Subject: Camera drone for film crews, 60 a year

Hello,

We build and hire out equipment for aerial filming. Our crews need a battery multirotor drone that carries a cinema camera on a stabilised gimbal. We expect to build 60 a year.

The gimbal and camera weigh 5.5 kg, with their centre up to 200 mm below the mount. The gimbal's quick-release head takes four M3 screws on a 32 mm square around a 25 mm hole, and needs 350 mm free above the ground. In flight, no part of the landing gear may hang below the mount. It should clear the picture within 6 seconds.

Take-off mass is to be 12 kg, including our two six-cell packs (22.2 V, 2.1 kg and 300 Wh together, EC5 plugs). Hover should draw no more than 2,000 W, which gives us seven minutes. If any one motor stops, the craft must still get down under control with the camera.

Ready to fly, it may measure 1,450 mm over the propeller tips. For transport, with propellers and landing gear off, the body must fit a 500 mm square case and pack down without tools. Crews work outdoors in dry weather, 0 to 35 °C, on grass and dusty ground, and some landings will be hard: count on 3 g.

We supply the autopilot set. Its satellite and compass unit is 52 mm across, weighs 24 g, and must stay 60 mm from any power lead.

Parts and bought units should cost no more than €5,000 a craft. Our workshop has CNC mills and lathes, a laser cutter, a wood router, a press brake, welding and plastic printers. Outside firms do castings, mouldings, stampings, springs, circuit boards and coatings for us. We have no composite lay-up room, but can buy stock tube and sheet.

Regards,
Head of equipment

## Design

**What 12 kg in the air asks for**

The packs and camera take 7.6 kg, so 4.4 kg is left for the craft. My piece-by-piece estimate comes to 5.02 kg: body 1.84, four arms 1.76, eight rotors 0.92, the retracts' screws, nuts and links 0.10, legs 0.40. I work out loads at a round 12.5 kg, or 31 N a corner. A 3 g landing puts 184 N on each of two legs. Leads add some 0.2 kg (24 phase wires of 0.36 m at 17 g/m are 0.15 kg), so 12.8 kg is nearer; the 2% in load and 4% in hover power change no verdict.

**Eight motors on four arms**

Four single rotors would be lightest, but one stopped motor would lose a corner. A flat ring of eight survives that. With 432 mm propellers 20 mm apart, though, it measures 1,613 mm over the tips. Propellers of about 387 mm would fit 1,450 mm and even hover on less power, but they need eight arms and eight fold joints, at more mass and money.

I put two counter-rotating motors on each of four arms. Rotors stand 425 mm from the centre, so the tips span 850 + 432 = 1,282 mm and neighbouring discs are 169 mm apart. A leg's strut can rise through that gap, with its skid outside the discs. Each pair's reaction torques largely cancel, which relieves the fold joint.

**Propeller, motor and power**

Treating each pair as one disc, ideal hover power is 4 × 30.7^1.5 / √(2 × 1.225 × 0.147) = 1,134 W. The 2,000 W limit thus asks for 57% overall efficiency. With 432 mm propellers I estimate 80 A, or 1,780 W. At the same efficiency, 381 mm would need 13% more, about 2,010 W.

At an estimated 4,900 rpm each motor gives about 0.37 N m (222 W × 0.85 / 513 rad/s), against 0.5 N m continuous. At 7,200 rpm, thrust and torque rise 2.16 times, to 66 N a pod and 0.8 N m. The 380 rpm/V motor peaks at 0.9 N m (36 A × 0.025 N m/A). Shaft power is then 600 W from a controller limited to 666 W, which leaves little for losses.

Propellers are routed beech, so they need no mould. The lower one has 7.5 inch pitch against the upper's 6, because it works in the upper's wake. Each rotor turns so that drag tightens a right-hand nut, and one nut serves all eight.

That nut is fluted and 24 mm wide, to be turned by hand. Fingers that push with 40 N give it 40 N × 0.024 m = 0.96 N m, which I estimate clamps the propeller with 680 N. At a friction of 0.3 and a mean radius of 7.1 mm the motor's driver then holds 1.4 N m, against 0.8 N m at full thrust. A 13 mm nut would hold only 0.8 N m without a rod.

**Plates that also cool**

The body is two plates 30 mm apart on sixteen spacers. Two 3 mm carbon sheets would weigh about 9.3 kg/m² together. 7075 at 2 and 1.5 mm weighs 9.8, takes reamed pivot holes, and the lower plate cools eight speed controllers. Both plates are milled, with broken edges where straps, hands and leads touch them.

**An arm that folds and hides its wires**

Clamped carbon tube would need a separate root and pod. Bought carbon mouldings would save mass, but strain the price. At 240 arms a year, one cored investment casting in A356 gives root, tube and pod together; only its seats and holes are machined. It tapers from 22 × 29 to 19 × 21 mm with a 1.5 mm wall. Full thrust bends the root with 66 N × 273 mm = 18 N m, nominally under 30 MPa at the pivot holes; their notch can double that, so the casting's fatigue has to be worked out. Stiffness matters more: I estimate the twisting mode at 200 Hz, within the blades' 163 to 240 Hz, and bending at some 75 Hz (130 N/mm, 0.6 kg), close to hover's 82 Hz. Before release the arm's section must be stiffened until bending lies above full thrust's 120 Hz and twisting above 240 Hz; a little more stiffness would only bring bending onto hover's 82 Hz.

The pivot is a 5 mm stainless pin in both plates. Over 31.75 mm between plate centres, 18 N m becomes 570 N, or 76 MPa of bearing pressure in the 1.5 mm plate. A second pin, 34 mm out, runs in a 120° slot whose ends are the stops. Two hand nuts squeeze the plates onto bonded sleeves. A 90° fold would leave the body about 655 mm wide; 120° brings it to 410 mm.

**Legs that lock before they load the screw**

The struts splay 37.5° and stand the deck 510 mm high. A gear motor directly on the axle would have to hold 184 N × 0.335 m = 61.6 N m in a hard landing. Instead, an M6 screw drives a bronze nut, whose two links turn the leg. With the leg down, the links stand 3° from square to the screw. They carry 61.6 / 0.039 = 1,580 N into two 7075 side plates, and the screw sees only 83 N. These plates span both legs, so the splay doesn't bend the body.

Lifting a leg takes about 0.5 N m. The motor's 0.03 N m gives some 45 N at the nut (0.67 mm of effective lever with friction), and 45 N × 25 mm = 1.1 N m at the leg's worst angle. The nut travels 46.5 mm at 1 mm a turn: 5.0 s at 555 rpm on 22.2 V. The thread's 3.4° lead locks itself, so no brake is needed. Limit switches stop the nut 1.5 mm before its slots end.

Struts and skids are stock carbon tube, bonded to turned heads and printed tees. Two M4 bolts with hand knobs hold each head between its leg plates. The bolts' hexagon heads lie in a milled groove and can't turn, where a socket-head bolt and lock nut would need a key and a spanner.

**Camera and compass mounts**

A 6 mm milled cross hangs on four wire rope isolators, 144 mm apart. Each carries 13.5 N in hover, up to 42 N with 0.5 g sideways along a diagonal, 40 N at 3 g, and 69 N with 3 g and 0.5 g sideways at once, against a rating of 85 N. The compass stands on a carbon and aluminium mast, clear of steel and current.

**Power and leads**

EC5 leads run through printed clamps to a heavy-copper board with eight XT60 sockets. There is no main fuse, since a blown one would drop the craft; the two thin branches are fused. Phase wires run inside the arms, with a slack loop at each pivot. Motors, controllers, bearings, switches and isolators are bought.

**Assembly and service**

The lower plate is fitted out first: isolators, distribution board, controllers and autopilot. The retracts are built as one unit and screwed under it, followed by the gimbal plate. Arms, with motors fitted, drop over their pins and plug in. The top plate closes the body, then come legs and propellers. Taking off the top plate leaves the fold pins in place.

**Check against the brief**

- Payload 5.5 kg: to be tested. Isolators rated for 60 N would cover hover and a straight 3 g landing, but not the 69 N of 3 g and 0.5 g sideways at once. The 85 N ones do, but have almost nothing in hand at 0.75 g sideways (83 N). My 0.5 g is a guess, so the real load must be measured; their stiffer ropes may blur the picture, so that has to be tried.
- Take-off mass 12 kg: missed, at about 12.8 kg with leads. The cast arms are my trade for price. Will the crews accept that? If not, 0.8 kg must come off. Dearer carbon arms alone can't give that, since the four castings weigh only 0.6 kg together (54 cm³ each); plates and retracts must be lightened too, until a new piece-by-piece sum shows 12 kg. The model still has the cast arms and the plates and retracts at their present weight.
- Hover under 2,000 W and seven minutes: to be tested. Even 2,000 W uses only 233 of 300 Wh.
- One motor stopped: to be tested. I estimate 38 N from an upper propeller alone, against 31 N needed. That takes about 0.65 N m, over the motor's 0.5 N m continuous, so its heating on the way down has to be worked out.
- Span: met, 1,282 mm. Folded body: met, 410 mm. Packing without tools: to be tested. The arms fold by hand, the legs come off with two hand knobs each (the left one once its aerial is drawn from the clip), and the propellers with their wide nuts. Those nuts' hold, 1.4 N m against 0.8 N m, rests on estimated friction and must be tested, and so must undoing them by hand after a flight.
- Room under the mount: met, 394 mm below its screw heads. Gimbal head: met, four M3 holes on a 32 mm square around a 25 mm bore.
- Landing gear: the raised legs' lowest point is about 14 mm above the mounting face, met. The 5.0 s stroke is calculated at no-load speed, so to be tested.
- 3 g landing: each link puts 790 N on 13 mm² of side plate, or 60 MPa, which 7075 bears. Struts (158 MPa below their heads), bolts and bonds are still to be checked by sums; the whole craft is to be drop-tested.
- Compass: met, about 90 mm from the nearest power lead.
- Outdoor use: stainless pins serve it, but the greased lead screws lie open to dust and need a cover, which isn't in the model yet. Controllers should run some 30 K above the air; to be tested at 35 °C, and the packs at 0 °C.
- €5,000: not costed; a priced parts list must settle it. Cast arms, milled sheet, wooden propellers and stock tube serve it.

Weak spots remain. Full thrust leaves only a tenth of the controllers' power for losses; at hover's 85% it would need 706 W, so their 666 W limit or the 66 N must change. The rear left arm folds only after the battery leads are tucked in, and lower propellers, if fitted, must lie crosswise. A folded arm leaves about 7 mm of slack in its phase wires. Hanger and side-plate screw heads pass by 0.4 mm.

design.py (build123d, millimetres) builds the pieces and their assembly, and ends with product, the parts list, where each made piece names the folder of its shop programs. Its other words: bodies: what moves as one, the first standing still; joins: how the copies of a body hold; joints: a tree, each at 0 in the pose drawn; after: joints that move first; holds_by: the pair that keeps a setting, or hand, or load; lifted: off the floor for this move; stops: copies that meet at the end of a range; loops: pins that close a linkage; couples: gears, screws, belts and cables; followers: pushed along until they touch; cables: drawn only; order: each copy with the way it comes from, and how far; show: about six seconds of the product at work; in_place: wound, tied or threaded where it sits; carries: the load of its use; yearly: how many are made in a year; spec: the ratings, loads, sizes and flows of such a product; drives: what moves each axis; tools: tool points with their payload; balances: it walks, flies, swims or balances. Part 1 of 3:

FILE: design.py
"""X8 coaxial cine drone: four folding arms, eight wooden propellers, two retracting legs."""

import math
from bisect import bisect

from build123d import *


# ---- Body. Heights count from the deck, the top face of the top plate; +y is the front.
TOP_T, LOWER_T = 2, 1.5
GAP = 30  # between the plates
FLOOR = -TOP_T - GAP  # top face of the lower plate
BELLY = FLOOR - LOWER_T
MID = -TOP_T - GAP / 2  # middle plane of arms and pods
WAIST = 133
LOBE_R = 48
DIAGONALS = (45, 135, 225, 315)
PIVOT_R = 152
LOCK_R = 34  # pivot bolt to lock bolt
FOLD = 120
FOLD_SLOT_W = 3.3
PIVOT_HOLE = 5  # reamed
WINDOW_AT, WINDOW_L, WINDOW_W, WINDOW_R = 76.5, 39, 20, 8
LOWER_WINDOWS = DIAGONALS[:2]  # the lower plate is open at the front only
TIE_SLOT_L, TIE_SLOT_W = 6, 1.8
WINDOW_TIES = [(r, side * 15) for r in (62, 89) for side in (1, -1)]  # along and across a diagonal
EDGE_TIES = [(56, -125), (82, -125), *[(x, y) for x in (-107, 107) for y in (-15.5, 15.5)]]
STRAP_SLOT_L, STRAP_SLOT_W, STRAP_SLOT_X, STRAP_SLOT_PITCH, STRAP_SLOTS = 23, 3, 7.5, 10.2, 10
HANGER_X, HANGER_Y = (49, 115), 22  # the hanger screws' heads pass those of the cheek screws
END_SPACER = (21, 116)
LOBE_SPACER = (145, 112)
SPACER_D = 6
ACCESS_D, ACCESS_AT, ACCESS_Y = 6, 32, 96
GROMMET_X, PORT_Y, PORT_D = 51, -100, 15
GROMMET_HOLE, GROMMET_BORE, GROMMET_D, GROMMET_LIP = 12, 8, 16, 2
BUMPER_D, BUMPER_H = 8, 2.2
BUMPERS = [(-41, 66), (41, 66), (-41, -66), (41, -66), (-65, 42), (62, 42), (-65, -41), (72, -41),
           (-14, 39), (-18, -48), (12, -48), (39, -21), (93, 48), (-98, -52), (85, -68)]
PATCH, PATCH_AT, PATCH_RIBS = (34, 19, 1.5), (0, -117), 8
GPS_HOLE = (0, 122)
LEG_LEAD_HOLE, LAMP_HOLE, RECEIVER_HOLE = (59, -40), (-55, -100), (-61, -58)
LAMP_SCREW = (0, -120)
CENTRE_WINDOW = 36  # lightens the lower plate
EDGE_BREAK = 0.3  # on both faces of the plates, where a hand, strap, tie or lead meets them

# ---- Threads and their holes
CLEAR = {2: 2.4, 3: 3.4, 4: 4.2}
PITCH = {1.6: 0.35, 2: 0.4, 3: 0.5, 4: 0.7, 6: 1}
SINK_D = {2: 4.5, 3: 6.75}  # countersinks for ISO 10642
LEAD_IN = 0.3
CENTRE_HOLE = 0.9

# ---- Arm, about its pivot
ARM_L = 273
ARM_TAIL = 11
SLEEVE_D, SLEEVE_PLAY, SLEEVE_FLANGE = 9, 0.05, (13, 0.5)
ROOT_H = GAP - 2 * SLEEVE_FLANGE[1]
ARM_ROWS = [(-ARM_TAIL, 22, ROOT_H, 5), (LOBE_R, 22, ROOT_H, 5), (ARM_L - 15, 19, 21, 6.5)]  # x, width, height, corner
ARM_WALL = 1.5
ARM_BLEND = 19
POD_D, POD_H, POD_MOUTH = 54, 68, 51
RIB_ANGLE, RIB_Z, RIB_RAMP, LEDGE_D = 20, 20, 4, 45  # three ribs in the pod carry the motor seats
BAR_W, BAR_H, BAR_END = 8, 6, 5
PIN_D, PIN_M, PIN_TOP, PIN_RELIEF, PIN_TOMMY = PIVOT_HOLE - 0.05, 3, 43, (2.3, 1), 2
PIVOT_BODY, LOCK_BODY = (0, 1 - BELLY), (LOWER_T + 0.5, LOWER_T + GAP - 0.5)  # from and to, over the belly
THUMB_D, THUMB_H, THUMB_CUP, THUMB_FLOOR = 15, 17, 12, 7
THUMB_RELIEF = (5.5, 2)

# ---- Motor seat and motor, from the pod's middle; M3 on a 25 mm circle
SEAT_D, SEAT_T, SEAT_Z, SEAT_PLAY = 48, 6, 18, 0.1
SEAT_BORE, SEAT_HUB, SEAT_ARM, SEAT_FILLET = 12, 32, 8, 3.5
WIRE_R, WIRE_WAY = 15, (8, 12)  # where the phase wires leave the motor
POD_SCREW_Z = SEAT_Z - SEAT_T / 2
POD_SCREW_R = POD_D / 2 - 0.3
POD_SCREW_ANGLES = (0, 120, 240)
POD_SCREWS = [Pos(ARM_L, 0, POD_SCREW_Z) * Rot(0, 0, a) * Pos(POD_SCREW_R, 0) * Rot(0, 90, 0) for a in POD_SCREW_ANGLES]
SEAT_TAP = 6.5
MOTOR_PCD = 25
MOTOR_D, MOTOR_H, MOTOR_SHOULDER = 45, 36, 5
BASE_T, BASE_SLOT, TUBE_D, TUBE_H = 4.5, (13, 6), 17, 30
STATOR_D, STATOR_H, STATOR_Z, STATOR_TEETH, MAGNETS = 38, 14, 10.5, 18, 24
SHAFT_D, MOTOR_BEARING = 5, (5, 13, 4)  # 695
COLLAR_D, COLLAR_H = 20, 6
STUD_D, STUD_L = 6, 22

# ---- Propellers: the upper 17 x 6 inch; the lower, which works in its wake, 17 x 7.5
PROP_D, HUB_T, PROP_BORE, TIP_RAKE = 432, 12, 6.1, 25
PROP_STEP = 8
BLADE_ROWS = [  # radius, chord seen from above, drop from leading to trailing edge of the upper and of the lower propeller, crown, edge land
    (0, 27, 0, 0, 0, 13), (8, 26, 0.6, 0.6, 0.2, 12.4), (16, 23.5, 2.4, 2.4, 1, 9.6), (24, 20.5, 5.4, 5.4, 2.4, 5.6), (32, 19.5, 8, 8, 3.6, 2.8),
    (48, 23, 9.6, 9.6, 4, 1.4), (72, 29.5, 9.6, 9.6, 3.6, 1.1), (96, 32, 8, 9.6, 3.2, 1), (128, 30, 5.7, 7.1, 2.6, 1),
    (160, 25, 3.8, 4.8, 2, 1), (192, 17.5, 2.2, 2.8, 1.3, 1), (216, 11, 1.3, 1.6, 0.8, 1)]
WASHER_D, WASHER_T, WASHER_TOP = 20, 2.5, 14
SPINNER_D, SPINNER_H, SPINNER_NECK, SPINNER_TIP, SPINNER_ARC = 24, 12, 7, 3, 30
SPINNER_TAP = 8.5
FLUTES, FLUTE_D, FLUTE_AT = 6, 8, 13.5  # finger grips, out from the axis
PROP_Z = SEAT_Z + MOTOR_H + COLLAR_H
PROP_POSE = (-1, 1, 2, 2, -0.5, -3.5, -0.5, 2)  # upper and lower propeller of each arm, from the arm's line

# ---- Mast
MAST_Y = 95
FOOT_L, FOOT_W, FOOT_T, FOOT_R, FOOT_HEX, FOOT_H = 37, 9, 2, 2.5, 8, 11
FOOT_SLOT_AT, FOOT_SLOT = 11.5, (9, 2.2)
FOOT_SCREW = 12
ROD_D, ROD_L, ROD_FIT = 4, 64, 4.1
DISH_D, DISH_T, DISH_BOSS, DISH_H, DISH_SOCKET = 30, 1.5, 8, 10, 8
PUCK_D, PUCK_H, PUCK_RIM, PUCK_TOP, PUCK_LEAD = 52, 10, 4, 36, 110
PUCK_FACETS, PUCK_FACET_R, PUCK_FACET_LEAN = (215, 325), 25.5, 20
DISH_Z = FOOT_T + ROD_L - DISH_SOCKET
PUCK_Z = DISH_Z + DISH_H

# ---- Straps: the slots that each passes, its loop, and the place and lean of its buckle
STRAP_W, STRAP_T = 20, 1.6
SLOT_XS = [STRAP_SLOT_X + k * STRAP_SLOT_PITCH for k in range(STRAP_SLOTS)]
STRAPS = {
    "left": (-SLOT_XS[9], -SLOT_XS[4], [(-103, 11), (-100, 22), (-89, 32), (-73, 48), (-55, 57), (-40, 47), (-35, 27), (-42, 11)], (-102.5, 14, 85)),
    "middle": (-SLOT_XS[2], SLOT_XS[2], [(-24, 11), (-17, 23), (-11, 42), (-3, 54), (8, 58), (21, 51), (32, 31), (32, 13)], (-22, 17, 58)),
    "right": (SLOT_XS[4], SLOT_XS[9], [(43, 11), (41, 24), (48, 38), (57, 48), (68, 52), (84, 45), (98, 27), (102, 12)], (44, 33, 62))}
BUCKLE, BUCKLE_BAR = (15, 26.5), 3

# ---- Electrics
BUS, BUS_R, BUS_POST, BUS_POST_D = (54, 54, 2), 3, 22.5, 8  # the distribution board and its four screws
TRAY_WALL, TRAY_PLAY, TRAY_H, LID_T, LID_PLAY = 1.2, 0.3, 3.7, 1.2, 0.3
BUS_Z = FLOOR + TRAY_H
BUS_TOP = BUS_Z + BUS[2]
XT60, XT60_PITCH, XT60_NOSE, XT60_BODY, XT60_AT = (16, 15.5, 8.2), 7.2, (7.7, 13.8, 6.5), (-1.85, 7.65), (19.2, 8.3)  # XT60 plug and XT60PW-F socket
BATTERY_PADS, LID_HOLE_D, LID_HOLE_AT = (12, 5.5), 8, 14  # along and across the rear diagonals
WIRE_HOLE, XT60_HOLE = 3.75, 2.7
BUS_PORTS, PORT_PITCH, LID_WINDOW = {"unit": (-6, 11), "retract": (6, 11)}, 2.5, (8.6, 8)  # JST XH
ESC, ESC_AT, ESC_PITCH = (50, 24, 10), (85, -38.25), 24.5  # a pair, along and across a diagonal
ESC_Z = FLOOR + ESC[2] / 2
PHASE_PLUG, PHASE_PITCH, PLUG_DEPTH = (12, 16, 6), 5, 4
TIE_W, TIE_T = 2.5, 1
TIE_ACROSS = (ESC_PITCH + ESC[1] + TIE_T) / 2
PAD = (24, 20, 1)
CONTROLLER, CONTROLLER_AT = (51, 38, 15), (36, 88)
IMU, IMU_AT, IMU_PORT = (41, 31, 26), (-81, 32), (10, 20.5)  # its sockets: off the middle, up
PMU, PMU_AT, PMU_CAN_Y = (28, 40, 10), (-24, -90), -80
RECEIVER, RECEIVER_AT = (44, 26, 14), (-22, RECEIVER_HOLE[1])  # under the belly
LAMP, LAMP_AT, LAMP_EAR = (25, 25, 7), (0, LAMP_HOLE[1]), (8, 2)  # under the belly
STAND_AT, STAND_FOOT, STAND_REACH, STAND_TUBE, STAND_TOP, STAND_L = (24, RECEIVER_HOLE[1]), (14, 14, 2), 10, (2, 4), 14, 62  # of the second aerial
PLUG, PLUG_PITCH, PLUG_Z = (2.6, 13, 8), 3.2, 6
PORTS_X = [20 + k * PLUG_PITCH for k in range(10)]
CAN_X = 16
BOARD, BOARD_AT, BOARD_HOLES, BOARD_R, BOARD_UP = (38, 50, 1.6), (88, -36), (30, 42), 3, 6
BOARD_PORTS = {"supply": (-14, 10), "signal": (0, 20), "right": (-14, -1), "left": (-14, -11)}
BOARD_PITCH = {"supply": PORT_PITCH, "signal": PORT_PITCH, "right": 2, "left": 2}  # JST XH of two and of three pins; JST PH for the motors
EC5, EC5_PITCH = (26, 20, 10), 10
BATTERY_PLUGS = [((9, -180, 3), -63, 180), ((53, -183, 3), -89, 0)]  # where the leads enter, heading, roll: the left one lies on its back
PLUG_RISE = 25
PHASE_D, SUPPLY_D, BATTERY_D, SIGNAL_D, CAN_D, THIN_D = 2.7, 3.4, 5, 1.8, 2.4, 1.2
LEAD_Z = BUS_TOP + 17  # the battery leads in their clamps
CLAMP, CLAMP_AT, CLAMP_SLIT = (10, 21, 28), 53, 1  # on the rear diagonals
PLUG_GRIP = 0.06

# ---- Gimbal mount, on the diagonals
GIMBAL_POST_R, POST_FLATS, POST_L, POST_STUD, POST_NECK, POST_TAP = 102, 5.5, 50, 6, (2.35, 0.75), 6
ISOLATOR, ISOLATOR_H, ROPE_D = (20, 8, 6), 25, 2.5
GIMBAL_T, GIMBAL_HUB, GIMBAL_ARM, GIMBAL_FILLET, GIMBAL_BORE, GIMBAL_HOLES = 6, 48, (16, 9), 6, 25, 32
GIMBAL_Z = BELLY - POST_L - ISOLATOR_H

# ---- Leg, measured along the strut from its axle
AXLE_X, AXLE_Z = 122, -56
SPLAY, LEG_L, STRUT_D, SKID_D, SKID_L = 37.5, 550, 22, 16, 408
RETRACT, STRUT_BORE, SKID_BORE = 70, 20, 14
HEAD_TOP, HEAD_L, HEAD_SPIGOT, HEAD_BORE, GLUE_GAP = 40, 43, 35, 16, 0.1
KNOB_S, BOLT_S = 48, 73
KNOB_D, KNOB_T, KNOB_STEM_D, KNOB_L = 16, 8, 9, 30
KEEPER_W, KEEPER_H, KEEPER_T, KEEPER_FLATS = 12, 4, 2, 7.3  # width, height, floor and width of the groove
CAP_D, CAP_L, CAP_R = 36, 30, 11
CAP_BORE, CAP_DEPTH, KNOB_TAP = 15.5, 22, 15
TEE_WALL, TEE_L, TEE_H = 2, 46, 38
TEE_GLUE, TEE_STOP, TEE_PORT = 0.3, 10, 3
CLIP_S, CLIP_TURN = 275, 235
AERIAL_TURN, AERIAL_EYE, AERIAL_TIP = 315, 14.5, 50  # the tip stands off the strut's underside
STRUT_L = LEG_L - TEE_STOP - HEAD_TOP - HEAD_L
DECK_Z = CAP_D / 2 + LEG_L * math.cos(math.radians(SPLAY)) - AXLE_Z

# ---- Retract, about the axle
SIDE_T, SIDE_PLAY, THRUST_T = 2.5, 0.2, 1
SIDE_Y = STRUT_D / 2 + SIDE_T  # outer face of a leg plate
CHEEK_Y = SIDE_Y + THRUST_T + SIDE_PLAY  # inner face of a cheek
AXLE_D, AXLE_PLAY, AXLE_HEAD, AXLE_GROOVE, AXLE_END = 6, 0.04, (9, 2), (4, 0.75), 1.2
AXLE_GRIP = 2 * (CHEEK_Y + SIDE_T + SIDE_PLAY)
CRANK_HEAD, CRANK_GRIP = (8, 0.6), 2 * SIDE_T + SIDE_PLAY
# With the leg down its links stand on the cheeks, all but square to the screw, and lock it: the screw takes a twentieth of their load.
CRANK, LINK_L, LINK_W, LINK_LEAN = 39, 25, 13, 3
LINK_Y = (STRUT_D - SIDE_T - SIDE_PLAY) / 2
SCREW_Z = -LINK_L * math.cos(math.radians(LINK_LEAN))
NUT_X = LINK_L * math.sin(math.radians(LINK_LEAN)) - CRANK  # the nut with the leg down
NUT_UP_X = math.sqrt(LINK_L ** 2 - (SCREW_Z + CRANK * math.sin(math.radians(RETRACT))) ** 2) - CRANK * math.cos(math.radians(RETRACT))
STROKE, OVERRUN = NUT_UP_X - NUT_X, 1.5  # a switch stops the nut this far short of each end of its slot
NUT_D, NUT_W, JOURNAL_D, JOURNAL_FLATS, NUT_SLOT_W, NUT_SLOT_R = 11, 2 * LINK_Y - SIDE_T - SIDE_PLAY, 8, 6, 6.1, 2.2
NUT_SLOT_L = STROKE + JOURNAL_D + 2 * OVERRUN + 0.7  # the flats' corners meet the slot's radii first
CAM_D, CAM_L = 5, 5.5
LEG_PLATE = [(2, 10), (20, -5), (51, -62), (45, -78), (10, -30), (-10, -11), (-46, -7), (-46, 7)]
LEG_PLATE_R = (12, 10, 8, 4, 20, 12, 6.5, 6.5)
HANGER_W, HANGER_L, EAR_T, HANGER_H, HANGER_SCREW_Z = 8, 52, 3, 11, 7.5
CHEEK_END, CHEEK_R = [(20, -36), (20, -18), (8, 19)], 4
CHEEK_WINDOWS = [((-18, -3), (18, 24)), ((-50, 3), (34, 16)), ((-97, -8.5), (42, 39))]  # place, size
NUT_SLOT_AT = (NUT_X + STROKE / 2, SCREW_Z)
HOUSING_X, HOUSING_L, HOUSING_LIP, HOUSING_UP, HOUSING_DOWN, HOUSING_HOLE = -70.5, 22, 2, 17, 9.5, 12.5
HOUSING_SCREWS, HOUSING_SCREW_Z, SIDE_TAP, DOWEL = (5, 17), 13, 7, (3, 6)
DOWEL_SLOT = (4, DOWEL[0] + 0.03)  # in the cheeks, along the line of a housing's two dowels
SCREW_BEARING = (6, 15, 5)  # 696
MOUNT, MOUNT_BORE, MOUNT_HOLES, MOUNT_NIP = (27.6, 19, 2), 5.2, 11, 0.1  # the flange stands off by the nip, so its lugs press the outer rings
LUG_L, LUG_PLAY, LUG_GAP = HOUSING_L - HOUSING_LIP - 2 * SCREW_BEARING[2] + MOUNT_NIP, 0.06, 6
MOUNT_SCREWS = [(5, 10), (-5, -10)]  # up, sideways
GEARMOTOR_D, GEARMOTOR_L, GEARMOTOR_SHAFT, GEARMOTOR_FLAT, GEARMOTOR_SHAFT_L = 16, 40, 3, 2.5, 8
SCREW_D, SCREW_HEAD_D, SCREW_HEAD_L, SCREW_STEP, SCREW_L, SCREW_SOCKET, SET_SCREW_AT = 6, 9, 9, (8, 0.5), 77, 7, 3.5
SCREW_TIP_D, SCREW_TIP_L = 4.4, 3  # run-in for the thread
SCREW_X = HOUSING_X - MOUNT_NIP + LUG_L  # shoulder of the lead screw
SET_SCREW_L, KEY_HOLE_D = 4, 3.4
KEY_HOLE_AT = SCREW_X - HOUSING_X - SCREW_STEP[1] - SCREW_HEAD_L + SET_SCREW_AT  # from the housing's face
RACE_SHIM = (6.1, 8, 0.5)

# ---- Limit switch, 13 x 6 with a roller lever, about the middle of its two holes
SWITCH, SWITCH_FOOT, SWITCH_HOLES, SWITCH_HOLE_D, SWITCH_SCREW = (12.8, 6.5, 5.8), 1.5, 6.5, 2, 1.6
TERMINAL, TERMINAL_PITCH = (0.5, 3.5, 1.2), 5.08
LEVER, LEVER_AT, LEVER_LIFT, LEVER_SWING, ROLLER_D, ROLLER_RISE = (10.8, 0.3, 3.2), (-5.4, 5.3), 12.5, 10.5, 4.8, 3.4
SWITCH_UP, SWITCH_IN, LEVER_PRESS = 14.2, 3.8, 8.4  # over the screw's axis, in from the stroke's end, and the lever's turn there (it trips at 7.5)
SWITCH_XS = (NUT_X + SWITCH_IN, NUT_UP_X - SWITCH_IN)  # leg down, leg up
DIODE, DIODE_WIRE, DIODE_OFF = (2.7, 5.2), 0.8, 2.2  # DO-41

LOW = (Align.CENTER, Align.CENTER, Align.MIN)
HIGH = (Align.CENTER, Align.CENTER, Align.MAX)


def turned(point, angle):
    c, s = math.cos(math.radians(angle)), math.sin(math.radians(angle))
    return (point[0] * c - point[1] * s, point[0] * s + point[1] * c)


def mirrored(x, y):
    return [(x, y), (-x, y), (-x, -y), (x, -y)]


def both_ends(*points):
    """Points about an axle, at both ends of a cheek."""
    return [(side * (AXLE_X + x), z) for side in (1, -1) for x, z in points]


def on_strut(s):
    """The point of the strut's axis at s from the axle, in the leg's plane."""
    return turned((0, -s), SPLAY)


HANGER_SPACERS = [(side * x, side * y) for side in (1, -1) for x in HANGER_X for y in (HANGER_Y, -HANGER_Y)]
PLAIN_SPACERS = mirrored(*END_SPACER) + [turned(LOBE_SPACER, 90 * k) for k in range(4)]
SPACERS = HANGER_SPACERS + PLAIN_SPACERS
PIVOTS = [turned((PIVOT_R, 0), a) for a in DIAGONALS]
ACCESS_HOLES = mirrored(ACCESS_AT, ACCESS_AT) + [(ACCESS_AT, ACCESS_Y), (-ACCESS_AT, ACCESS_Y)]
TOP_GROMMETS = [(GROMMET_X, PORT_Y), (-GROMMET_X, PORT_Y), GPS_HOLE]
LOWER_GROMMETS = [LEG_LEAD_HOLE, LAMP_HOLE, RECEIVER_HOLE]
REAR_DIAGONALS = DIAGONALS[2:]
CLAMP_HOLES = [turned((CLAMP_AT, 0), a) for a in REAR_DIAGONALS]
FOOT_HOLES = [(0, MAST_Y - FOOT_SCREW), (0, MAST_Y + FOOT_SCREW)]
GIMBAL_POSTS = [turned((GIMBAL_POST_R, 0), a) for a in DIAGONALS]
BUS_POSTS = mirrored(BUS_POST, BUS_POST)
BOARD_POSTS = [(BOARD_AT[0] + x, BOARD_AT[1] + y) for x, y in mirrored(BOARD_HOLES[0] / 2, BOARD_HOLES[1] / 2)]
LOWER_HOLES = [*SPACERS, *BOARD_POSTS, *CLAMP_HOLES, *BUS_POSTS, *GIMBAL_POSTS, LAMP_SCREW]
ESC_TIES = [(ESC_AT[0], ESC_AT[1] + side * TIE_ACROSS) for side in (1, -1)]
CHEEK_HOLES = ([(x - AXLE_X, BELLY - HANGER_SCREW_Z - AXLE_Z) for x in HANGER_X]
               + [(HOUSING_X + x, SCREW_Z + HOUSING_SCREW_Z) for x in HOUSING_SCREWS])
CHEEK_DOWELS = DOWEL_SLOT_AT, DOWEL_HOLE_AT = [(HOUSING_X + x, SCREW_Z) for x in HOUSING_SCREWS]
CHEEK_TAPS = [(x + side * SWITCH_HOLES / 2, SCREW_Z + SWITCH_UP) for x in SWITCH_XS for side in (1, -1)]


# ---------------------------------------------------------------- Body

def plate_sketch(windows):
    """What both plates share: four lobes on a hollow waist, windows on the diagonals and the fold slots."""
    corner = PIVOTS[0][0]
    rise = WAIST - corner
    hollow = (corner ** 2 + rise ** 2 - LOBE_R ** 2) / (2 * (LOBE_R - rise))
    share = LOBE_R / (LOBE_R + hollow)
    x, y = corner * (1 - share), corner + (rise + hollow) * share
    with BuildSketch() as sketch:
        with BuildLine():
            for a in (0, 90, 180, 270):
                ThreePointArc(turned((y, x), a), turned((PIVOT_R + LOBE_R, 0), a + 45), turned((x, y), a))
                ThreePointArc(turned((x, y), a), turned((0, WAIST), a), turned((-x, y), a))
        make_face()
        with Locations(*[Location(turned((WINDOW_AT, 0), a), a) for a in windows]):
            RectangleRounded(WINDOW_L, WINDOW_W, WINDOW_R, mode=Mode.SUBTRACT)
        for pivot, a in zip(PIVOTS, DIAGONALS):
            with BuildLine(mode=Mode.PRIVATE) as path:
                CenterArc(pivot, LOCK_R, a, FOLD)
            SlotArc(path.wire(), FOLD_SLOT_W, mode=Mode.SUBTRACT)
    return sketch.sketch


def make_top_plate():
    with BuildPart() as plate:
        with BuildSketch():
            add(plate_sketch(DIAGONALS))
            with Locations(*[(side * x, 0) for x in SLOT_XS for side in (1, -1)]):
                SlotOverall(STRAP_SLOT_L, STRAP_SLOT_W, 90, mode=Mode.SUBTRACT)
            with Locations(*[Location(turned(p, a), a) for a in DIAGONALS for p in WINDOW_TIES], *EDGE_TIES):
                SlotOverall(TIE_SLOT_L, TIE_SLOT_W, mode=Mode.SUBTRACT)
        extrude(amount=-TOP_T)
        with Locations(*ACCESS_HOLES):
            Hole(ACCESS_D / 2)
        with Locations(*TOP_GROMMETS):
            Hole(GROMMET_HOLE / 2)
        with Locations((0, PORT_Y)):
            Hole(PORT_D / 2)
        chamfer(plate.faces().filter_by(Axis.Z).edges(), EDGE_BREAK)
        with Locations(*PIVOTS):
            Hole(PIVOT_HOLE / 2)
        with Locations(*SPACERS):
            CounterSinkHole(CLEAR[3] / 2, SINK_D[3] / 2, counter_sink_angle=90)
        with Locations(*FOOT_HOLES):
            Hole(CLEAR[2] / 2)
    return plate.part


def make_lower_plate():
    """Also the heat sink of the speed controllers, which lie flat on it."""
    with BuildPart() as plate:
        with BuildSketch():
            add(plate_sketch(LOWER_WINDOWS))
            RectangleRounded(CENTRE_WINDOW, CENTRE_WINDOW, WINDOW_R, mode=Mode.SUBTRACT)
            with Locations(*[Location(turned(p, a), a) for a in DIAGONALS for p in ESC_TIES]):
                SlotOverall(TIE_SLOT_L, TIE_SLOT_W, mode=Mode.SUBTRACT)
        extrude(amount=-LOWER_T)
        with Locations(*LOWER_GROMMETS):
            Hole(GROMMET_HOLE / 2)
        chamfer(plate.faces().filter_by(Axis.Z).edges(), EDGE_BREAK)
        with Locations(*PIVOTS):
            Hole(PIVOT_HOLE / 2)
        with Locations(*LOWER_HOLES):
            Hole(CLEAR[3] / 2)
    return plate.part


def make_gimbal_plate():
    root, tip = GIMBAL_ARM[0] / 2, GIMBAL_ARM[1] / 2
    with BuildPart() as plate:
        with BuildSketch() as spider:
            Circle(GIMBAL_HUB / 2)
            with PolarLocations(0, 4, DIAGONALS[0]):
                Polygon((0, -root), (GIMBAL_POST_R + tip, -tip), (GIMBAL_POST_R + tip, tip), (0, root), align=None)
            fillet([v for v in spider.vertices() if math.hypot(v.X, v.Y) > GIMBAL_HUB], tip - 1)
            fillet([v for v in spider.vertices() if math.hypot(v.X, v.Y) < GIMBAL_HUB and abs(v.Y) > 1], GIMBAL_FILLET)
        extrude(amount=-GIMBAL_T)
        Hole(GIMBAL_BORE / 2)
        with Locations(*GIMBAL_POSTS):
            Hole(CLEAR[3] / 2)
        with GridLocations(GIMBAL_HOLES, GIMBAL_HOLES, 2, 2):  # quick-release head: M3 on a 32 mm square, screwed from below
            Hole(3 / 2)
    return plate.part


def make_mast_foot():
    with BuildPart() as foot:
        with BuildSketch() as cross:
            Rectangle(FOOT_L, FOOT_W)
            Rectangle(FOOT_W, FOOT_L)
            fillet(cross.vertices(), FOOT_R)
            with PolarLocations(FOOT_SLOT_AT, 4):
                SlotOverall(*FOOT_SLOT, mode=Mode.SUBTRACT)
        extrude(amount=FOOT_T)
        with BuildSketch():
            RegularPolygon(FOOT_HEX / 2, 6, major_radius=False)
        extrude(amount=FOOT_H)
        with Locations((0, 0, FOOT_H)):
            Hole(ROD_FIT / 2, FOOT_H - FOOT_T)
    return foot.part


def make_mast_dish():
    with BuildPart() as dish:
        Cylinder(DISH_BOSS / 2, DISH_H, align=LOW)
        chamfer(dish.edges().group_by(Axis.Z)[0], LEAD_IN)
        with Locations((0, 0, DISH_H)):
            Cylinder(DISH_D / 2, DISH_T, align=HIGH)
        Cylinder(ROD_FIT / 2, DISH_SOCKET, align=LOW, mode=Mode.SUBTRACT)
    return dish.part


def make_distribution_board():
    with BuildPart() as board:
        with BuildSketch():
            RectangleRounded(*BUS[:2], BUS_R)
        extrude(amount=BUS[2])
        with Locations(*BUS_POSTS):
            Hole(3.2 / 2)
        with Locations(*[turned((BATTERY_PADS[0], side * BATTERY_PADS[1]), a) for a in REAR_DIAGONALS for side in (1, -1)]):
            Hole(WIRE_HOLE / 2)
        with Locations(*[turned((XT60_AT[0], side * XT60_AT[1] + pole * XT60_PITCH / 2), 90 * k) for k in range(4) for side, pole in mirrored(1, 1)]):
            Hole(XT60_HOLE / 2)
    return board.part


def make_distribution_tray():
    """Keeps the board's solder side off the lower plate."""
    room = BUS[0] + 2 * TRAY_PLAY
    with BuildPart() as tray:
        with BuildSketch():
            RectangleRounded(room + 2 * TRAY_WALL, room + 2 * TRAY_WALL, BUS_R + TRAY_PLAY + TRAY_WALL)
        extrude(amount=TRAY_H + BUS[2] - TRAY_PLAY)
        with BuildSketch(Plane.XY.offset(TRAY_WALL)):
            RectangleRounded(room, room, BUS_R + TRAY_PLAY)
        extrude(amount=TRAY_H + BUS[2], mode=Mode.SUBTRACT)
        with Locations(*BUS_POSTS):
            Cylinder(BUS_POST_D / 2, TRAY_H, align=LOW)
            Hole(CLEAR[3] / 2)
    return tray.part


def make_distribution_lid():
    """Shuts the ring of sockets over all bare metal; only insulated leads and plugs pass it."""
    high = XT60[2] + LID_PLAY
    with BuildPart() as lid:
        with BuildSketch(Plane.XY.offset(high)):
            RectangleRounded(*BUS[:2], BUS_R)
            with Locations(*[turned((LID_HOLE_AT, side * BATTERY_PADS[1]), a) for a in REAR_DIAGONALS for side in (1, -1)]):
                Circle(LID_HOLE_D / 2, mode=Mode.SUBTRACT)
            with Locations(*BUS_PORTS.values()):
                RectangleRounded(*LID_WINDOW, 0.5, mode=Mode.SUBTRACT)
        extrude(amount=LID_T)
        with Locations(*BUS_POSTS):
            Cylinder(BUS_POST_D / 2, high, align=LOW)
            Hole(CLEAR[3] / 2)
    return lid.part


def make_lead_clamp():
    """Takes the pull of a battery plug: its two leads run along x, and the screw between them draws the slit shut."""
    with BuildPart() as clamp:
        with BuildSketch():
            RectangleRounded(*CLAMP[:2], 1)
        extrude(amount=CLAMP[2])
        with BuildSketch(Plane.YZ):
            with Locations((-BATTERY_PADS[1], LEAD_Z - FLOOR)):
                Rectangle(CLAMP[1], CLAMP_SLIT, align=(Align.MIN, Align.CENTER))
            with Locations(*[(side * BATTERY_PADS[1], LEAD_Z - FLOOR) for side in (1, -1)]):
                Circle(BATTERY_D / 2)
        extrude(amount=CLAMP[0], both=True, mode=Mode.SUBTRACT)
        Hole(CLEAR[3] / 2)
    return clamp.part


def make_retract_board():
    with BuildPart() as board:
        with BuildSketch():
            RectangleRounded(*BOARD[:2], BOARD_R)
        extrude(amount=BOARD[2])
        with GridLocations(*BOARD_HOLES, 2, 2):
            Hole(3.2 / 2)
    return board.part


# ---------------------------------------------------------------- Arm

def arm_tube(inset=0):
    with BuildPart() as tube:
        for x, w, h, r in ARM_ROWS:
            with BuildSketch(Plane.YZ.offset(x)):
                RectangleRounded(w - 2 * inset, h - 2 * inset, r - inset)
        loft(ruled=True)
    return tube.part


def arm_skin():
    """The arm blends into its pod."""
    with BuildPart() as skin:
        add(arm_tube())
        with Locations((ARM_L, 0)):
            Cylinder(POD_D / 2, POD_H)
        fillet([e for e in skin.edges() if ARM_L - POD_D / 2 - 1 < e.bounding_box().min.X < e.bounding_box().max.X < ARM_L], ARM_BLEND)
    return skin.part


def pod_bore(stock=0):
    """The pod's hollow. Each rib has a ramp, a seat and a ledge for both motors; stock is what the mill takes off them."""
    mouth, seat, ledge = POD_MOUTH / 2, SEAT_D / 2 - stock, SEAT_Z - SEAT_T + stock
    half = [(LEDGE_D / 2, ledge), (seat, ledge), (seat, RIB_Z + stock * RIB_RAMP / (SEAT_D / 2 - mouth)), (mouth, RIB_Z + RIB_RAMP), (POD_D / 2, RIB_Z + RIB_RAMP)]
    with BuildPart() as bore:
        Cylinder(mouth, POD_H)
        for a in POD_SCREW_ANGLES:
            with BuildSketch(Plane.XZ.rotated((0, 0, a - RIB_ANGLE / 2))):
                Polygon(*[(r, -z) for r, z in half], *half[::-1], align=None)
            revolve(axis=Axis.Z, revolution_arc=RIB_ANGLE, mode=Mode.SUBTRACT)
    return Pos(ARM_L, 0) * bore.part


def make_arm():
    with BuildPart() as arm:
        add(arm_skin())
        add([arm_tube(ARM_WALL), pod_bore()], mode=Mode.SUBTRACT)
        with Locations(*[half * place for half in (Rot(0, 0, 0), Rot(180, 0, 0)) for place in POD_SCREWS]):
            CounterSinkHole(CLEAR[3] / 2, SINK_D[3] / 2, 5, 90)
        with Locations((0, 0), (LOCK_R, 0)):
            Hole(SLEEVE_D / 2)
    return arm.part


def make_root_sleeve():
    """Bears the squeeze of a thumb nut from plate to plate, and the pin's shear."""
    with BuildPart() as sleeve:
        Cylinder((SLEEVE_D - SLEEVE_PLAY) / 2, GAP)
        chamfer(sleeve.edges().group_by(Axis.Z)[0], LEAD_IN)
        with Locations((0, 0, GAP / 2)):
            Cylinder(SLEEVE_FLANGE[0] / 2, SLEEVE_FLANGE[1], align=HIGH)
        Hole(PIVOT_HOLE / 2)
    return sleeve.part


def fold_pin(low, high):
    """Stands on the bolt bar at z = 0: a plain body between two M3 ends, which a tommy bar screws down."""
    with BuildPart() as pin:
        with Locations((0, 0, low)):
            Cylinder(PIN_D / 2, high - low, align=LOW)
        chamfer(pin.edges().group_by(Axis.Z)[-1], 2 * LEAD_IN)
        with Locations((0, 0, -BAR_H)):
            Cylinder(PIN_M / 2, BAR_H + PIN_TOP, align=LOW)
        chamfer(pin.edges().group_by(Axis.Z)[0] + pin.edges().group_by(Axis.Z)[-1], LEAD_IN)
        with BuildSketch(Plane.XY.offset(-PIN_RELIEF[1]), Plane.XY.offset(PIVOT_BODY[1])):  # thread reliefs
            Circle(PIN_D)
            Circle(PIN_RELIEF[0] / 2, mode=Mode.SUBTRACT)
        extrude(amount=PIN_RELIEF[1], mode=Mode.SUBTRACT)
        with Locations(Plane.XZ * Pos(0, MID - BELLY)):
            Hole(PIN_TOMMY / 2)
    return pin.part


def make_pivot_pin():
    return fold_pin(*PIVOT_BODY)


def make_lock_pin():
    """Its plain necks run in the fold slots, and its body, which can't pass them, keeps bar and pins from dropping out."""
    return fold_pin(*LOCK_BODY)


def make_bolt_bar():
    with BuildPart() as bar:
        with Locations((LOCK_R / 2, 0)):
            Box(LOCK_R + 2 * BAR_END, BAR_W, BAR_H, align=HIGH)
        with Locations((0, 0), (LOCK_R, 0)):
            Hole(PIN_M / 2)
    return bar.part


def make_thumb_nut():
    with BuildPart() as nut:
        Cylinder(THUMB_D / 2, THUMB_H, align=LOW)
        chamfer(nut.edges().filter_by(GeomType.CIRCLE), LEAD_IN)
        with Locations((0, 0, THUMB_H)):
            CounterBoreHole(PIN_M / 2, THUMB_CUP / 2, THUMB_H - THUMB_FLOOR)
        Cylinder(THUMB_RELIEF[0] / 2, THUMB_RELIEF[1], align=LOW, mode=Mode.SUBTRACT)  # clears the pivot pin's shoulder
    return nut.part


def make_motor_seat():
    """A star of three arms; air and the phase wires pass between them."""
    with BuildPart() as seat:
        with BuildSketch() as star:
            Circle(SEAT_HUB / 2)
            with PolarLocations(SEAT_D / 2, len(POD_SCREW_ANGLES)):
                Rectangle(SEAT_D / 2, SEAT_ARM)
            fillet([v for v in star.vertices() if math.hypot(v.X, v.Y) < SEAT_D / 2], SEAT_FILLET)
            Circle((SEAT_D - SEAT_PLAY) / 2, mode=Mode.INTERSECT)
            with Locations((-WIRE_R - 1, 0)):
                RectangleRounded(*WIRE_WAY, SEAT_FILLET, mode=Mode.SUBTRACT)
        extrude(amount=-SEAT_T)
        Hole(SEAT_BORE / 2)
        with PolarLocations(MOTOR_PCD / 2, 4, 45):
            Hole(CLEAR[3] / 2)
        with Locations(*[Rot(0, 0, a) * Pos(SEAT_D / 2, 0, -SEAT_T / 2) * Rot(0, 90, 0) for a in POD_SCREW_ANGLES]):
            Hole(3 / 2, SEAT_TAP)
    return seat.part


# ---------------------------------------------------------------- Propeller

def blade_row(radius):
    """Chord, both drops, crown and land at a radius, on smooth curves through the rows."""
    rows = BLADE_ROWS
    k = min(bisect([row[0] for row in rows], radius), len(rows) - 1) - 1
    span = rows[k + 1][0] - rows[k][0]
    t = (radius - rows[k][0]) / span

    def slope(j, i):
        if j == 0:
            return 0
        rates = [(b[i] - a[i]) / (b[0] - a[0]) for a, b in zip(rows[j - 1:], rows[j:j + 2])]
        return 2 * rates[0] * rates[-1] / (rates[0] + rates[-1]) if rates[0] * rates[-1] > 0 else 0

    return [(1 + 2 * t) * (1 - t) ** 2 * rows[k][i] + t * (1 - t) ** 2 * span * slope(k, i)
            + t * t * (3 - 2 * t) * rows[k + 1][i] + t * t * (t - 1) * span * slope(k + 1, i) for i in range(1, 6)]


def blade_point(x, u, face, hand):
    """A point of the upper (face 1) or lower (-1) face at x along the span and the share u of the chord, from -y to +y."""
    chord, upper, lower, crown, land = blade_row(abs(x))
    drop = upper if hand > 0 else lower
    way = hand * math.copysign(1, x)
    aft = 0.5 - way * (u - 0.5)  # 0 at the leading edge
    foil = 4 * aft * (1 - aft) * (1.4 - 0.8 * aft)
    return (x, chord * (u - 0.5), drop * (0.5 - aft) + face * land / 2 + crown * (foil * (0.85 if face > 0 else -0.15) - 0.1))


def propeller(hand):
    """hand 1, the upper, lifts when it turns anticlockwise seen from above."""
    shares = [k / 6 for k in range(7)]
    with BuildPart() as prop:
        for x in range(-PROP_D // 2, PROP_D // 2 + 1, PROP_STEP):
            upper, lower = ([blade_point(x, u, face, hand)[1:] for u in shares] for face in (1, -1))
            with BuildSketch(Plane.YZ.offset(x)):
                with BuildLine():
                    Spline(*lower)
                    Line(lower[-1], upper[-1])
                    Spline(*upper[::-1])
                    Line(upper[0], lower[0])
                make_face()
        loft()
        with Locations((0, 0, HUB_T), (0, 0, -HUB_T)):  # the hub's two flats
            Box(PROP_D / 4, PROP_D / 4, HUB_T, mode=Mode.SUBTRACT)
        with Locations(*[Rot(0, 0, a) * Pos(PROP_D / 2 - 3, 0) * Rot(0, 0, hand * TIP_RAKE) for a in (0, 180)]):
            Box(HUB_T, 3 * HUB_T, HUB_T, align=(Align.MIN, Align.CENTER, Align.CENTER), mode=Mode.SUBTRACT)
        Hole(PROP_BORE / 2)
    return prop.part


def make_upper_propeller():
    return propeller(1)


def make_lower_propeller():
    return propeller(-1)


def make_propeller_washer():
    with BuildPart() as washer:
        Cylinder(WASHER_D / 2, WASHER_T / 2, align=LOW)
        with Locations((0, 0, WASHER_T / 2)):
            Cone(WASHER_D / 2, WASHER_TOP / 2, WASHER_T / 2, align=LOW)
        Hole(PROP_BORE / 2)
    return washer.part


def make_spinner_nut():
    with BuildPart() as nut:
        with BuildSketch(Plane.XZ):
            with BuildLine():
                Polyline((SPINNER_TIP / 2, SPINNER_H), (0, SPINNER_H), (0, 0), (SPINNER_D / 2 - LEAD_IN, 0), (SPINNER_D / 2, LEAD_IN), (SPINNER_D / 2, SPINNER_NECK))
                RadiusArc((SPINNER_TIP / 2, SPINNER_H), (SPINNER_D / 2, SPINNER_NECK), SPINNER_ARC)
            make_face()
        revolve(axis=Axis.Z)
        Cylinder(STUD_D / 2, SPINNER_TAP, align=LOW, mode=Mode.SUBTRACT)  # M6
        with PolarLocations(FLUTE_AT, FLUTES):
            Cylinder(FLUTE_D / 2, SPINNER_H, align=LOW, mode=Mode.SUBTRACT)
    return nut.part


# ---------------------------------------------------------------- Retract and leg

def make_hanger():
    with BuildPart() as hanger:
        with BuildSketch():
            RectangleRounded(HANGER_W, HANGER_L, 3)
        extrude(amount=EAR_T)
        Box(HANGER_W, 2 * CHEEK_Y, HANGER_H, align=LOW)
        with GridLocations(0, 2 * HANGER_Y, 1, 2):
            Hole(CLEAR[3] / 2)
        with Locations(*[Pos(0, side * CHEEK_Y, HANGER_SCREW_Z) * Rot(-90 * side, 0, 0) for side in (1, -1)]):
            Hole(3 / 2, SIDE_TAP)
    return hanger.part


def make_cheek():
    """One rail carries both axles, so that the legs' splay doesn't bend the body."""
    ends = both_ends(*CHEEK_END)
    with BuildPart() as cheek:
        with BuildSketch() as outline:
            Polygon(*ends[:len(CHEEK_END)], *ends[:len(CHEEK_END) - 1:-1], align=None)
            fillet(outline.vertices(), CHEEK_R)
            for place, size in CHEEK_WINDOWS:
                with Locations(*both_ends(place)):
                    RectangleRounded(*size, CHEEK_R, mode=Mode.SUBTRACT)
            with Locations(*both_ends(NUT_SLOT_AT)):  # guides the nut and takes the links' load from it
                RectangleRounded(NUT_SLOT_L, NUT_SLOT_W, NUT_SLOT_R, mode=Mode.SUBTRACT)
            with Locations(*both_ends(DOWEL_SLOT_AT)):  # the dowel in the reamed hole locates the housing, and the one in this slot only levels it
                SlotOverall(*DOWEL_SLOT, mode=Mode.SUBTRACT)
        extrude(amount=SIDE_T / 2, both=True)
        for places, d in (([(0, 0)], AXLE_D), (CHEEK_HOLES, CLEAR[3]), ([DOWEL_HOLE_AT], DOWEL[0]), (CHEEK_TAPS, SWITCH_SCREW)):
            with Locations(*both_ends(*places)):
                Hole(d / 2)
    return cheek.part


def make_leg_plate():
    with BuildPart() as plate:
        with BuildSketch() as sketch:
            Polygon(*LEG_PLATE[::-1], align=None)
            for corner, radius in zip(LEG_PLATE, LEG_PLATE_R):
                fillet(sketch.vertices().sort_by_distance(corner)[0], radius)
        extrude(amount=SIDE_T / 2, both=True)
        with Locations((0, 0), (-CRANK, 0)):
            Hole(AXLE_D / 2)
        with Locations(on_strut(KNOB_S), on_strut(BOLT_S)):
            Hole(CLEAR[4] / 2)
    return plate.part


def make_toggle_link():
    """From the crank pin at the origin to the nut's journal."""
    with BuildPart() as link:
        with BuildSketch():
            with Locations((LINK_L / 2, 0)):
                SlotCenterToCenter(LINK_L, LINK_W)
        extrude(amount=SIDE_T / 2, both=True)
        Hole(AXLE_D / 2)
        with Locations((LINK_L, 0)):
            Hole(JOURNAL_D / 2)
    return link.part


def make_screw_housing():
    """Its bore is z, the motor's face z = 0, and x points up."""
    with BuildPart() as housing:
        with BuildSketch():
            with Locations(((HOUSING_UP - HOUSING_DOWN) / 2, 0)):
                RectangleRounded(HOUSING_UP + HOUSING_DOWN, 2 * CHEEK_Y, 1)
        extrude(amount=-HOUSING_L)
        CounterBoreHole(HOUSING_HOLE / 2, SCREW_BEARING[1] / 2, HOUSING_L - HOUSING_LIP)
        chamfer(housing.faces().sort_by(Axis.Z)[-1].inner_wires()[0].edges(), LEAD_IN)
        with Locations(*MOUNT_SCREWS):
            Hole(3 / 2, SIDE_TAP)
        with Locations(Pos(-HOUSING_DOWN, 0, -KEY_HOLE_AT) * Rot(0, -90, 0)):  # the set screw goes in from below, last of all
            Hole(KEY_HOLE_D / 2, HOUSING_DOWN)
        for up, d, depth in ((HOUSING_SCREW_Z, 3, SIDE_TAP), (0, DOWEL[0], DOWEL[1] - SIDE_T)):  # screws, and dowels level with the screw's axis
            with Locations(*[Pos(up, side * CHEEK_Y, -z) * Rot(-90 * side, 0, 0) for side in (1, -1) for z in HOUSING_SCREWS]):
                Hole(d / 2, depth)
    return housing.part


def make_motor_mount():
    """Two lugs centre it in the housing and hold the bearings in; the set screw is reached between them."""
    with BuildPart() as mount:
        with BuildSketch():
            RectangleRounded(MOUNT[1], MOUNT[0], 2)
        extrude(amount=-MOUNT[2])
        with BuildSketch():
            Circle((SCREW_BEARING[1] - LUG_PLAY) / 2)
            Circle(HOUSING_HOLE / 2, mode=Mode.SUBTRACT)
            Rectangle(MOUNT[1], LUG_GAP, mode=Mode.SUBTRACT)
        extrude(amount=LUG_L)
        Hole(MOUNT_BORE / 2)
        with Locations(*[(-up, y) for up, y in MOUNT_SCREWS]):
            Hole(CLEAR[3] / 2)
        with GridLocations(MOUNT_HOLES, 0, 2, 1):
            CounterSinkHole(CLEAR[2] / 2, SINK_D[2] / 2, counter_sink_angle=90)
    return mount.part


def make_lead_screw():
    back = -SCREW_STEP[1] - SCREW_HEAD_L
    with BuildPart() as screw:
        Cylinder(SCREW_D / 2, SCREW_L, align=LOW)  # bearing seat, then M6
        chamfer(screw.edges().group_by(Axis.Z)[-1], (SCREW_D - SCREW_TIP_D) / 2)
        Cylinder(SCREW_TIP_D / 2, SCREW_L + SCREW_TIP_L, align=LOW)
        with Locations((0, 0, SCREW_L + SCREW_TIP_L)):
            Cone(0, CENTRE_HOLE, CENTRE_HOLE, align=HIGH, mode=Mode.SUBTRACT)
        Cylinder(SCREW_STEP[0] / 2, SCREW_STEP[1], align=HIGH)
        with Locations((0, 0, back)):
            Cylinder(SCREW_HEAD_D / 2, SCREW_HEAD_L, align=LOW)
            Cylinder((GEARMOTOR_SHAFT + 0.05) / 2, SCREW_SOCKET, align=LOW, mode=Mode.SUBTRACT)
        with Locations(Pos(SCREW_HEAD_D / 2, 0, back + SET_SCREW_AT) * Rot(0, 90, 0)):
            Hole(3 / 2, SCREW_HEAD_D / 2)
    return screw.part


def make_trunnion_nut():
    """The links turn on its journals, their flats slide in the cheeks, and one end runs on as the cam of the limit switches."""
    half = CHEEK_Y + SIDE_T
    with BuildPart() as nut:
        Cylinder((JOURNAL_D - AXLE_PLAY) / 2, 2 * half)
        chamfer(nut.edges().filter_by(GeomType.CIRCLE), LEAD_IN)
        Cylinder(CAM_D / 2, half + CAM_L, align=LOW)
        chamfer(nut.edges().group_by(Axis.Z)[-1], LEAD_IN)
        Cylinder(NUT_D / 2, NUT_W)
        with Locations(*[(0, y * (JOURNAL_FLATS + JOURNAL_D) / 2, z * (SIDE_Y + JOURNAL_D / 2)) for y, z in mirrored(1, 1)]):
            Box(JOURNAL_D, JOURNAL_D, JOURNAL_D, mode=Mode.SUBTRACT)
        with Locations(Plane.YZ):
            Hole(SCREW_D / 2)  # M6
    return nut.part

def clip_pin(head, grip):
    """A headed pin with a groove for DIN 6799."""
    with BuildPart() as pin:
        Cylinder((AXLE_D - AXLE_PLAY) / 2, grip + AXLE_GROOVE[1] + AXLE_END, align=LOW)
        chamfer(pin.edges().group_by(Axis.Z)[-1], LEAD_IN)
        Cylinder(head[0] / 2, head[1], align=HIGH)
        with BuildSketch(Plane.XY.offset(grip)):
            Circle(AXLE_D)
            Circle(AXLE_GROOVE[0] / 2, mode=Mode.SUBTRACT)
        extrude(amount=AXLE_GROOVE[1], mode=Mode.SUBTRACT)
    return pin.part


def make_axle():
    with BuildPart() as axle:
        add(clip_pin(AXLE_HEAD, AXLE_GRIP))
        with Locations((0, 0, AXLE_GRIP + AXLE_GROOVE[1] + AXLE_END)):
            Cone(0, CENTRE_HOLE, CENTRE_HOLE, align=HIGH, mode=Mode.SUBTRACT)
    return axle.part


def make_crank_pin():
    return clip_pin(CRANK_HEAD, CRANK_GRIP)


def make_strut_head():
    with BuildPart() as head:
        Cylinder((STRUT_BORE - GLUE_GAP) / 2, HEAD_L + HEAD_SPIGOT, align=LOW)
        chamfer(head.edges().group_by(Axis.Z)[-1], 0.6)
        Cylinder(STRUT_D / 2, HEAD_L, align=LOW)
        Hole(HEAD_BORE / 2)
        with Locations(*[Plane.XZ * Pos(0, s - HEAD_TOP) for s in (KNOB_S, BOLT_S)]):
            Hole(CLEAR[4] / 2)
    return head.part


def make_leg_knob():
    with BuildPart() as knob:
        with Locations((0, 0, KNOB_L)):
            Cylinder(KNOB_D / 2, KNOB_T, align=HIGH)
        chamfer(knob.edges().filter_by(GeomType.CIRCLE), 1)
        Cylinder(KNOB_STEM_D / 2, KNOB_L - KNOB_T, align=LOW)
        Cylinder(4 / 2, KNOB_TAP, align=LOW, mode=Mode.SUBTRACT)  # M4
    return knob.part


def make_bolt_keeper():
    """Lies under the hexagon heads of a leg's two bolts, whose flats its groove keeps from turning."""
    with BuildPart() as keeper:
        with BuildSketch():
            with Locations(((BOLT_S - KNOB_S) / 2, 0)):
                SlotCenterToCenter(BOLT_S - KNOB_S, KEEPER_W)
        extrude(amount=KEEPER_H)
        with Locations((0, 0, KEEPER_T)):
            Box(2 * BOLT_S, KEEPER_FLATS, KEEPER_H, align=LOW, mode=Mode.SUBTRACT)
        with Locations((0, 0), (BOLT_S - KNOB_S, 0)):
            Hole(CLEAR[4] / 2)
    return keeper.part


def make_skid_tee():
    """One closed piece: the skid is bonded in along y, and the strut, which comes down z, in a blind socket."""
    with BuildPart() as tee:
        Cylinder(SKID_D / 2 + TEE_WALL, TEE_L, rotation=(90, 0, 0))
        Cylinder(STRUT_D / 2 + TEE_WALL, TEE_H, align=LOW)
        Sphere(STRUT_D / 2 + TEE_WALL - 0.2, rotation=(0, 0, 180))
        Cylinder((SKID_D + TEE_GLUE) / 2, TEE_L, rotation=(90, 0, 0), mode=Mode.SUBTRACT)
        with Locations((0, 0, TEE_STOP)):
            Cylinder((STRUT_D + TEE_GLUE) / 2, TEE_H, align=LOW, mode=Mode.SUBTRACT)
        chamfer([e for e in tee.edges().filter_by(GeomType.CIRCLE) if abs(e.arc_center.Y) > TEE_L / 2 - 0.1 or e.arc_center.Z > TEE_H - 0.1], 2 * LEAD_IN)
        Cylinder(TEE_PORT / 2, STRUT_D, align=HIGH, mode=Mode.SUBTRACT)  # the epoxy is injected here once the skid is centred
    return tee.part


# ---------------------------------------------------------------- Bought units

def make_motor_base():
    with BuildPart() as base:
        with BuildSketch():
            Circle(MOTOR_D / 2 - 0.5)
            with PolarLocations(WIRE_R, 4):
                SlotOverall(*BASE_SLOT, 90, mode=Mode.SUBTRACT)
        extrude(amount=BASE_T)
        Cylinder(TUBE_D / 2, TUBE_H, align=LOW)
        Hole(MOTOR_BEARING[1] / 2 - 1)
        Cylinder(MOTOR_BEARING[1] / 2, MOTOR_BEARING[2] + 1, align=LOW, mode=Mode.SUBTRACT)
        with Locations((0, 0, TUBE_H)):
            Hole(MOTOR_BEARING[1] / 2, MOTOR_BEARING[2])
        with PolarLocations(MOTOR_PCD / 2, 4, 45):
            Hole(3 / 2)
    return base.part


def make_motor_stator():
    with BuildPart() as stator:
        with BuildSketch(Plane.XY.offset(STATOR_Z)):
            Circle(STATOR_D / 2)
            Circle(STATOR_D / 2 - 1.2, mode=Mode.SUBTRACT)
            with PolarLocations(STATOR_D / 2, STATOR_TEETH, 180 / STATOR_TEETH):
                Rectangle(4, 1.5, mode=Mode.SUBTRACT)
            with PolarLocations(14.5, STATOR_TEETH):
                Rectangle(8, 2)
            Circle(11)
            Circle(TUBE_D / 2, mode=Mode.SUBTRACT)
        extrude(amount=STATOR_H)
    return stator.part


def make_motor_winding():
    with BuildPart() as winding:
        with BuildSketch(*[Plane.YZ.rotated((0, 0, k * 360 / STATOR_TEETH)).offset(11.5) for k in range(STATOR_TEETH)]):
            with Locations((0, STATOR_Z + STATOR_H / 2)):
                SlotOverall(STATOR_H + 6, 3.8, 90)
                Rectangle(2, STATOR_H, mode=Mode.SUBTRACT)
        extrude(amount=6)
        with BuildSketch(Plane.XY.offset(BASE_T + 1.5)):  # phase connections
            Circle(WIRE_R + 1.8)
            Circle(WIRE_R - 1.8, mode=Mode.SUBTRACT)
        extrude(amount=2.5)
    return winding.part


def make_motor_magnet_ring():
    with BuildPart() as ring:
        with BuildSketch(Plane.XY.offset(BASE_T + 0.5)):
            Circle(MOTOR_D / 2)
            Circle(MOTOR_D / 2 - 1.3, mode=Mode.SUBTRACT)
        extrude(amount=STATOR_Z + STATOR_H + 2 - BASE_T)
        with BuildSketch(Plane.XY.offset(STATOR_Z)):
            with PolarLocations(STATOR_D / 2 + 1.35, MAGNETS):
                Rectangle(2, 4)
        extrude(amount=STATOR_H)
    return ring.part


def make_motor_bell():
    r, foot, knee = MOTOR_D / 2, STATOR_Z + STATOR_H + 2.5, MOTOR_H - MOTOR_SHOULDER
    with BuildPart() as bell:
        with BuildSketch(Plane.XZ):
            Polygon((r - 1.3, foot), (r, foot), (r, knee), (r - MOTOR_SHOULDER, MOTOR_H - 1), (r - MOTOR_SHOULDER - 1, MOTOR_H),
                    (r - 8, MOTOR_H), (r - 8, MOTOR_H - 1), (r - 10, MOTOR_H - 1), (r - 10, MOTOR_H), (SHAFT_D / 2, MOTOR_H), (SHAFT_D / 2, TUBE_H + 0.1),
                    (3.7, TUBE_H + 0.1), (6, MOTOR_H - 3), (r - MOTOR_SHOULDER, MOTOR_H - 3), (r - 1.3, knee - 1), align=None)
        revolve(axis=Axis.Z)
        with BuildSketch(Plane.XY.offset(MOTOR_H)):  # cooling slots
            for k in range(5):
                with BuildLine(mode=Mode.PRIVATE) as path:
                    CenterArc((0, 0), r - 3.2, 72 * k, 40)
                SlotArc(path.wire(), 3)
        extrude(amount=foot - MOTOR_H, mode=Mode.SUBTRACT)
    return bell.part


def make_motor_shaft():
    with BuildPart() as shaft:
        with Locations((0, 0, -1)):
            Cylinder(SHAFT_D / 2, MOTOR_H + 1, align=LOW)
        with Locations((0, 0, 0.9)):  # circlip
            Cylinder(3.7, 0.7, align=HIGH)
        with Locations((0, 0, MOTOR_H)):  # propeller driver and its M6 stud
            Cylinder(COLLAR_D / 2, COLLAR_H, align=LOW)
            Cylinder(STUD_D / 2, COLLAR_H + STUD_L, align=LOW)
        chamfer(shaft.edges().group_by(Axis.Z)[-1], 0.6)
    return shaft.part


def make_motor_bearing():
    return ring(MOTOR_BEARING[0] + 0.06, *MOTOR_BEARING[1:])


def make_gear_motor():
    with BuildPart() as motor:
        Cylinder(GEARMOTOR_D / 2, 16, align=HIGH)
        Cylinder(GEARMOTOR_D / 2 - 0.2, GEARMOTOR_L, align=HIGH)
        Cylinder(MOUNT_BORE / 2 - 0.1, 1.5, align=LOW)
        Cylinder(GEARMOTOR_SHAFT / 2 + 0.03, 10, mode=Mode.SUBTRACT)
        with GridLocations(MOUNT_HOLES, 0, 2, 1):
            Hole(2 / 2, 4)
        with Locations((0, 4, -GEARMOTOR_L), (0, -4, -GEARMOTOR_L)):  # solder tags
            Box(2, 0.4, 3, align=HIGH)
    return motor.part


def make_gear_motor_shaft():
    with BuildPart() as shaft:
        with Locations((0, 0, -4.9)):
            Cylinder(GEARMOTOR_SHAFT / 2, GEARMOTOR_SHAFT_L + 4.9, align=LOW)
        with Locations((GEARMOTOR_FLAT - GEARMOTOR_SHAFT / 2, 0, 2)):
            Box(1, GEARMOTOR_SHAFT, GEARMOTOR_SHAFT_L, align=(Align.MIN, Align.CENTER, Align.MIN), mode=Mode.SUBTRACT)
    return shaft.part


def make_limit_switch():
    """Lies on its side about z = 0, with the lever toward +y and the terminals toward -y."""
    with BuildPart() as case:
        with Locations((0, SWITCH[1] / 2 - SWITCH_FOOT)):
            Box(*SWITCH)
        chamfer(case.edges().filter_by(Axis.Z), 0.4)
        with Locations(*[(k * TERMINAL_PITCH, -SWITCH_FOOT - TERMINAL[1] / 2) for k in (-1, 0, 1)]):
            Box(*TERMINAL)
        with GridLocations(SWITCH_HOLES, 0, 2, 1):
            Hole(SWITCH_HOLE_D / 2)
        with Locations(LEVER_AT):  # groove for the lever's hinge
            Cylinder(0.65, LEVER[2] + 0.2, mode=Mode.SUBTRACT)
    return case.part


def make_switch_lever():
    """Lies along x from its hinge."""
    with BuildPart() as lever:
        Cylinder(0.6, LEVER[2])
        Box(*LEVER, align=(Align.MIN, Align.CENTER, Align.CENTER))
        with Locations((LEVER[0], ROLLER_RISE / 2)):  # the roller's fork
            Box(2, ROLLER_RISE, LEVER[2])
        with Locations((LEVER[0], ROLLER_RISE)):
            Cylinder(ROLLER_D / 2, LEVER[2] - 0.6)
    return lever.part


def make_diode():
    """Lies along x, its wires bent down to a switch's outer terminals."""
    with BuildPart() as diode:
        Cylinder(DIODE[0] / 2, DIODE[1], rotation=(0, 90, 0))
        Cylinder(DIODE_WIRE / 2, 2 * TERMINAL_PITCH, rotation=(0, 90, 0))
        with Locations((TERMINAL_PITCH, 0, DIODE_WIRE), (-TERMINAL_PITCH, 0, DIODE_WIRE)):
            Cylinder(DIODE_WIRE / 2 + 0.05, DIODE_WIRE + DIODE_OFF - TERMINAL[2] / 2, align=HIGH)
    return diode.part


def module(size, sockets=()):
    """A cased board that stands on z = 0; each socket is the place of a signal plug."""
    with BuildPart() as case:
        with BuildSketch():
            RectangleRounded(*size[:2], 2)
        extrude(amount=size[2])
        chamfer(case.edges().group_by(Axis.Z)[-1], 0.8)
        for socket in sockets:
            with Locations(socket):
                add(make_signal_plug(PLUG_GRIP), mode=Mode.SUBTRACT)
    return case.part


def make_signal_plug(under=0):
    """Goes in along +y; its one bevelled corner is the key."""
    w, length, h = PLUG[0], PLUG[1], PLUG[2] - under
    with BuildPart() as plug:
        with BuildSketch(Plane.XZ.offset(-PLUG_DEPTH)):
            Polygon((-w / 2, -h / 2), (w / 2, -h / 2), (w / 2, h / 2 - 1), (w / 2 - 1, h / 2), (-w / 2, h / 2), align=None)
        extrude(amount=length)
    return plug.part


CONTROLLER_SOCKETS = [Pos(x - CONTROLLER_AT[0], -CONTROLLER[1] / 2, PLUG_Z) for x in (*PORTS_X, CAN_X)] + [Pos(-CONTROLLER[0] / 2, 14, PLUG_Z) * Rot(0, 0, -90)]
